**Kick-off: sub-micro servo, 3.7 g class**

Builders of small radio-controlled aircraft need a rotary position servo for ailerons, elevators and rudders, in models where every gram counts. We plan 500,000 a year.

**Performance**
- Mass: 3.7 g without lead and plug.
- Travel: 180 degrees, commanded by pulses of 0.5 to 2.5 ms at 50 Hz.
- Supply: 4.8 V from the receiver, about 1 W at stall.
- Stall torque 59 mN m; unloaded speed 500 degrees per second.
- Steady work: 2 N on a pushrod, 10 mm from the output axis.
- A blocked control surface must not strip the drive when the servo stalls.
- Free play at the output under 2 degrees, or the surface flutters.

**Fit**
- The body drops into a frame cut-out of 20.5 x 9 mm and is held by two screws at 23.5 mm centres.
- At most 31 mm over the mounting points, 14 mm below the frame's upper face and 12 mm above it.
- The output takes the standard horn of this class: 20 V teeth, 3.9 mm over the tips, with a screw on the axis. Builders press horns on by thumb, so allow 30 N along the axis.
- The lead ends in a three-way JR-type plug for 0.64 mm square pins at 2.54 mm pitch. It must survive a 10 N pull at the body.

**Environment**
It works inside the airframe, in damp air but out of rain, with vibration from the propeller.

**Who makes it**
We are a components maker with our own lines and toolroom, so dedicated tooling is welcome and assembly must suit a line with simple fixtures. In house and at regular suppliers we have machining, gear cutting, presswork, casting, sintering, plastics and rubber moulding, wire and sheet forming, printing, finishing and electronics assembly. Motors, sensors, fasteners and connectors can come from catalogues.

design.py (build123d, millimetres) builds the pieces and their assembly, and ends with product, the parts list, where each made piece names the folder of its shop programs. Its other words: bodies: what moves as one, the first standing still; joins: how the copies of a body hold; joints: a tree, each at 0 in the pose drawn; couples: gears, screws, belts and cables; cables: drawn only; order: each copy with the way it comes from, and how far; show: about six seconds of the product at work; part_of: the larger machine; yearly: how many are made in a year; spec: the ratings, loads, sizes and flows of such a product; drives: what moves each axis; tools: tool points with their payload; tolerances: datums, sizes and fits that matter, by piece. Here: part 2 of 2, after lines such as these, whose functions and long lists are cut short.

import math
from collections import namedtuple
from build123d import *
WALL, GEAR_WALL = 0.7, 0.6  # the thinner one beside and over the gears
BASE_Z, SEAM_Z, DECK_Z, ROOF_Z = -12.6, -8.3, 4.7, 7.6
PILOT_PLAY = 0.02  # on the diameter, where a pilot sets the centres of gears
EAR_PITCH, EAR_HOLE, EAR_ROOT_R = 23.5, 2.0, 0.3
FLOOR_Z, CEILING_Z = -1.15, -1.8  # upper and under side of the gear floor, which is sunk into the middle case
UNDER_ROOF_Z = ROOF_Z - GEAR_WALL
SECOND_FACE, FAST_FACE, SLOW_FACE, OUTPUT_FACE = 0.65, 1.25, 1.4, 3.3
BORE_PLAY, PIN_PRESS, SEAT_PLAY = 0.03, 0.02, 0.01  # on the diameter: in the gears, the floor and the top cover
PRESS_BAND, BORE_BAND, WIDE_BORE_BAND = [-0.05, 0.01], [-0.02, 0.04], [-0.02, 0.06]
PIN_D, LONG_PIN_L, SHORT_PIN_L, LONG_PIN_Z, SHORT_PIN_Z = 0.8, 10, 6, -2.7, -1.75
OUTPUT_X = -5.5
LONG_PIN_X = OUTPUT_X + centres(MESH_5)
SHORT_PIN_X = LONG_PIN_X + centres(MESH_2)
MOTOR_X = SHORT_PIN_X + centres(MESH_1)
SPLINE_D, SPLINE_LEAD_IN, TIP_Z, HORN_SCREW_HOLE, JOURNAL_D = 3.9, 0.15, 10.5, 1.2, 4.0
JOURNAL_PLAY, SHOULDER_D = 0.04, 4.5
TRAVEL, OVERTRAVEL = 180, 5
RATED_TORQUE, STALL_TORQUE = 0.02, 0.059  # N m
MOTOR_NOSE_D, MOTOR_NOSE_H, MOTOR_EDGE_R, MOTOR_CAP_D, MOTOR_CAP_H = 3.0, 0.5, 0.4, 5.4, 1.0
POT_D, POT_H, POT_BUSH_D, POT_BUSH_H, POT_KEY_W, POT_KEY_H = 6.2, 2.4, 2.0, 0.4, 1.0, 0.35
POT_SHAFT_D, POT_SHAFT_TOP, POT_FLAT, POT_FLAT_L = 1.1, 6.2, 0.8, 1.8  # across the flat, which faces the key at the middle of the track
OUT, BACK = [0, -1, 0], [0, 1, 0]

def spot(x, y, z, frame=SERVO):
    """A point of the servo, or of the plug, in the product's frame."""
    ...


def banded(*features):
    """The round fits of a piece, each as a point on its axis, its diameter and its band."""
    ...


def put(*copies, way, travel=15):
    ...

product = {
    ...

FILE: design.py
    "order": [
        {"put": ["Middle case-1"]},
        put("Potentiometer body-1", "Potentiometer shaft-1", way=BACK, travel=20),
        {"group": "motor", "steps": [{"put": ["Motor can-1", "Motor rotor-1"]}, put("Motor pinion-1", way=OUT)]},
        put("@motor", way=BACK),
        put("Long pin-1", "Short pin-1", way=OUT),
        put("Second gear-1", way=OUT),
        put("First gear-1", way=OUT),
        put("Third gear-1", way=OUT),
        put("Fourth gear-1", way=OUT),
        # The press stops on the case's rim with the spline's tip at TIP_Z + END_PLAY, so the third gear stays free; a gear that goes on under 10 N is rejected.
        put("Output gear-1", way=OUT),  # the case is still open below, so an anvil backs the potentiometer's shaft
        put("Top cover-1", way=OUT),
        put("Control board-1", way=BACK),
        put("Bottom cover-1", way=BACK),
        put("Case screw-1", "Case screw-2", way=BACK),
        put("Label-1", way=[0, 0, 1]),
        put("Plug housing-1", "Plug contact-1", "Plug contact-2", "Plug contact-3", way=[0, 0, 1]),
    ],
    "show": [
        {"move": {"output": TRAVEL / 2}, "seconds": 1.2},
        {"move": {"output": -TRAVEL / 2}, "seconds": 2},
        {"move": {"output": TRAVEL / 4}, "seconds": 1.6},
        {"move": {"output": 0}, "seconds": 1.2},
    ],
    "tolerances": {
        "Middle case": banded(
            *[((x, 0, FLOOR_Z), PIN_D - PIN_PRESS, PRESS_BAND) for x in (LONG_PIN_X, SHORT_PIN_X)],
            *[((x, 0, (FLOOR_Z + CEILING_Z) / 2), d + PILOT_PLAY, WIDE_BORE_BAND) for x, d in ((OUTPUT_X, POT_BUSH_D), (MOTOR_X, MOTOR_NOSE_D))],
        ),
        "Top cover": banded(
            ((OUTPUT_X, 0, ROOF_Z - GEAR_WALL / 2), JOURNAL_D + JOURNAL_PLAY, WIDE_BORE_BAND),
            ((LONG_PIN_X, 0, UNDER_ROOF_Z), PIN_D + SEAT_PLAY, BORE_BAND),
        ),
        "Third gear": banded(((0, 0, FAST_FACE), POT_SHAFT_D + BORE_PLAY, BORE_BAND)),
        **{gear: banded(((0, 0, FAST_FACE), PIN_D + BORE_PLAY, BORE_BAND)) for gear in ("First gear", "Second gear", "Fourth gear")},
    },
    "spec": {
        "grams": 3.7 + 0.45,  # the servo, and an estimate for its plug
        "volts": 4.8,
        "watts": 1.0,
        "mates": [["Top cover-1", f"holes {EAR_PITCH}"]],
        "loads": [
            {"joint": "output", "newton_metres": STALL_TORQUE},
            {"on": "Output gear-1", "newtons": 30, "way": BACK, "at": spot(OUTPUT_X, 0, TIP_Z)},  # a thumb pushes the horn on
        ],
    },
}
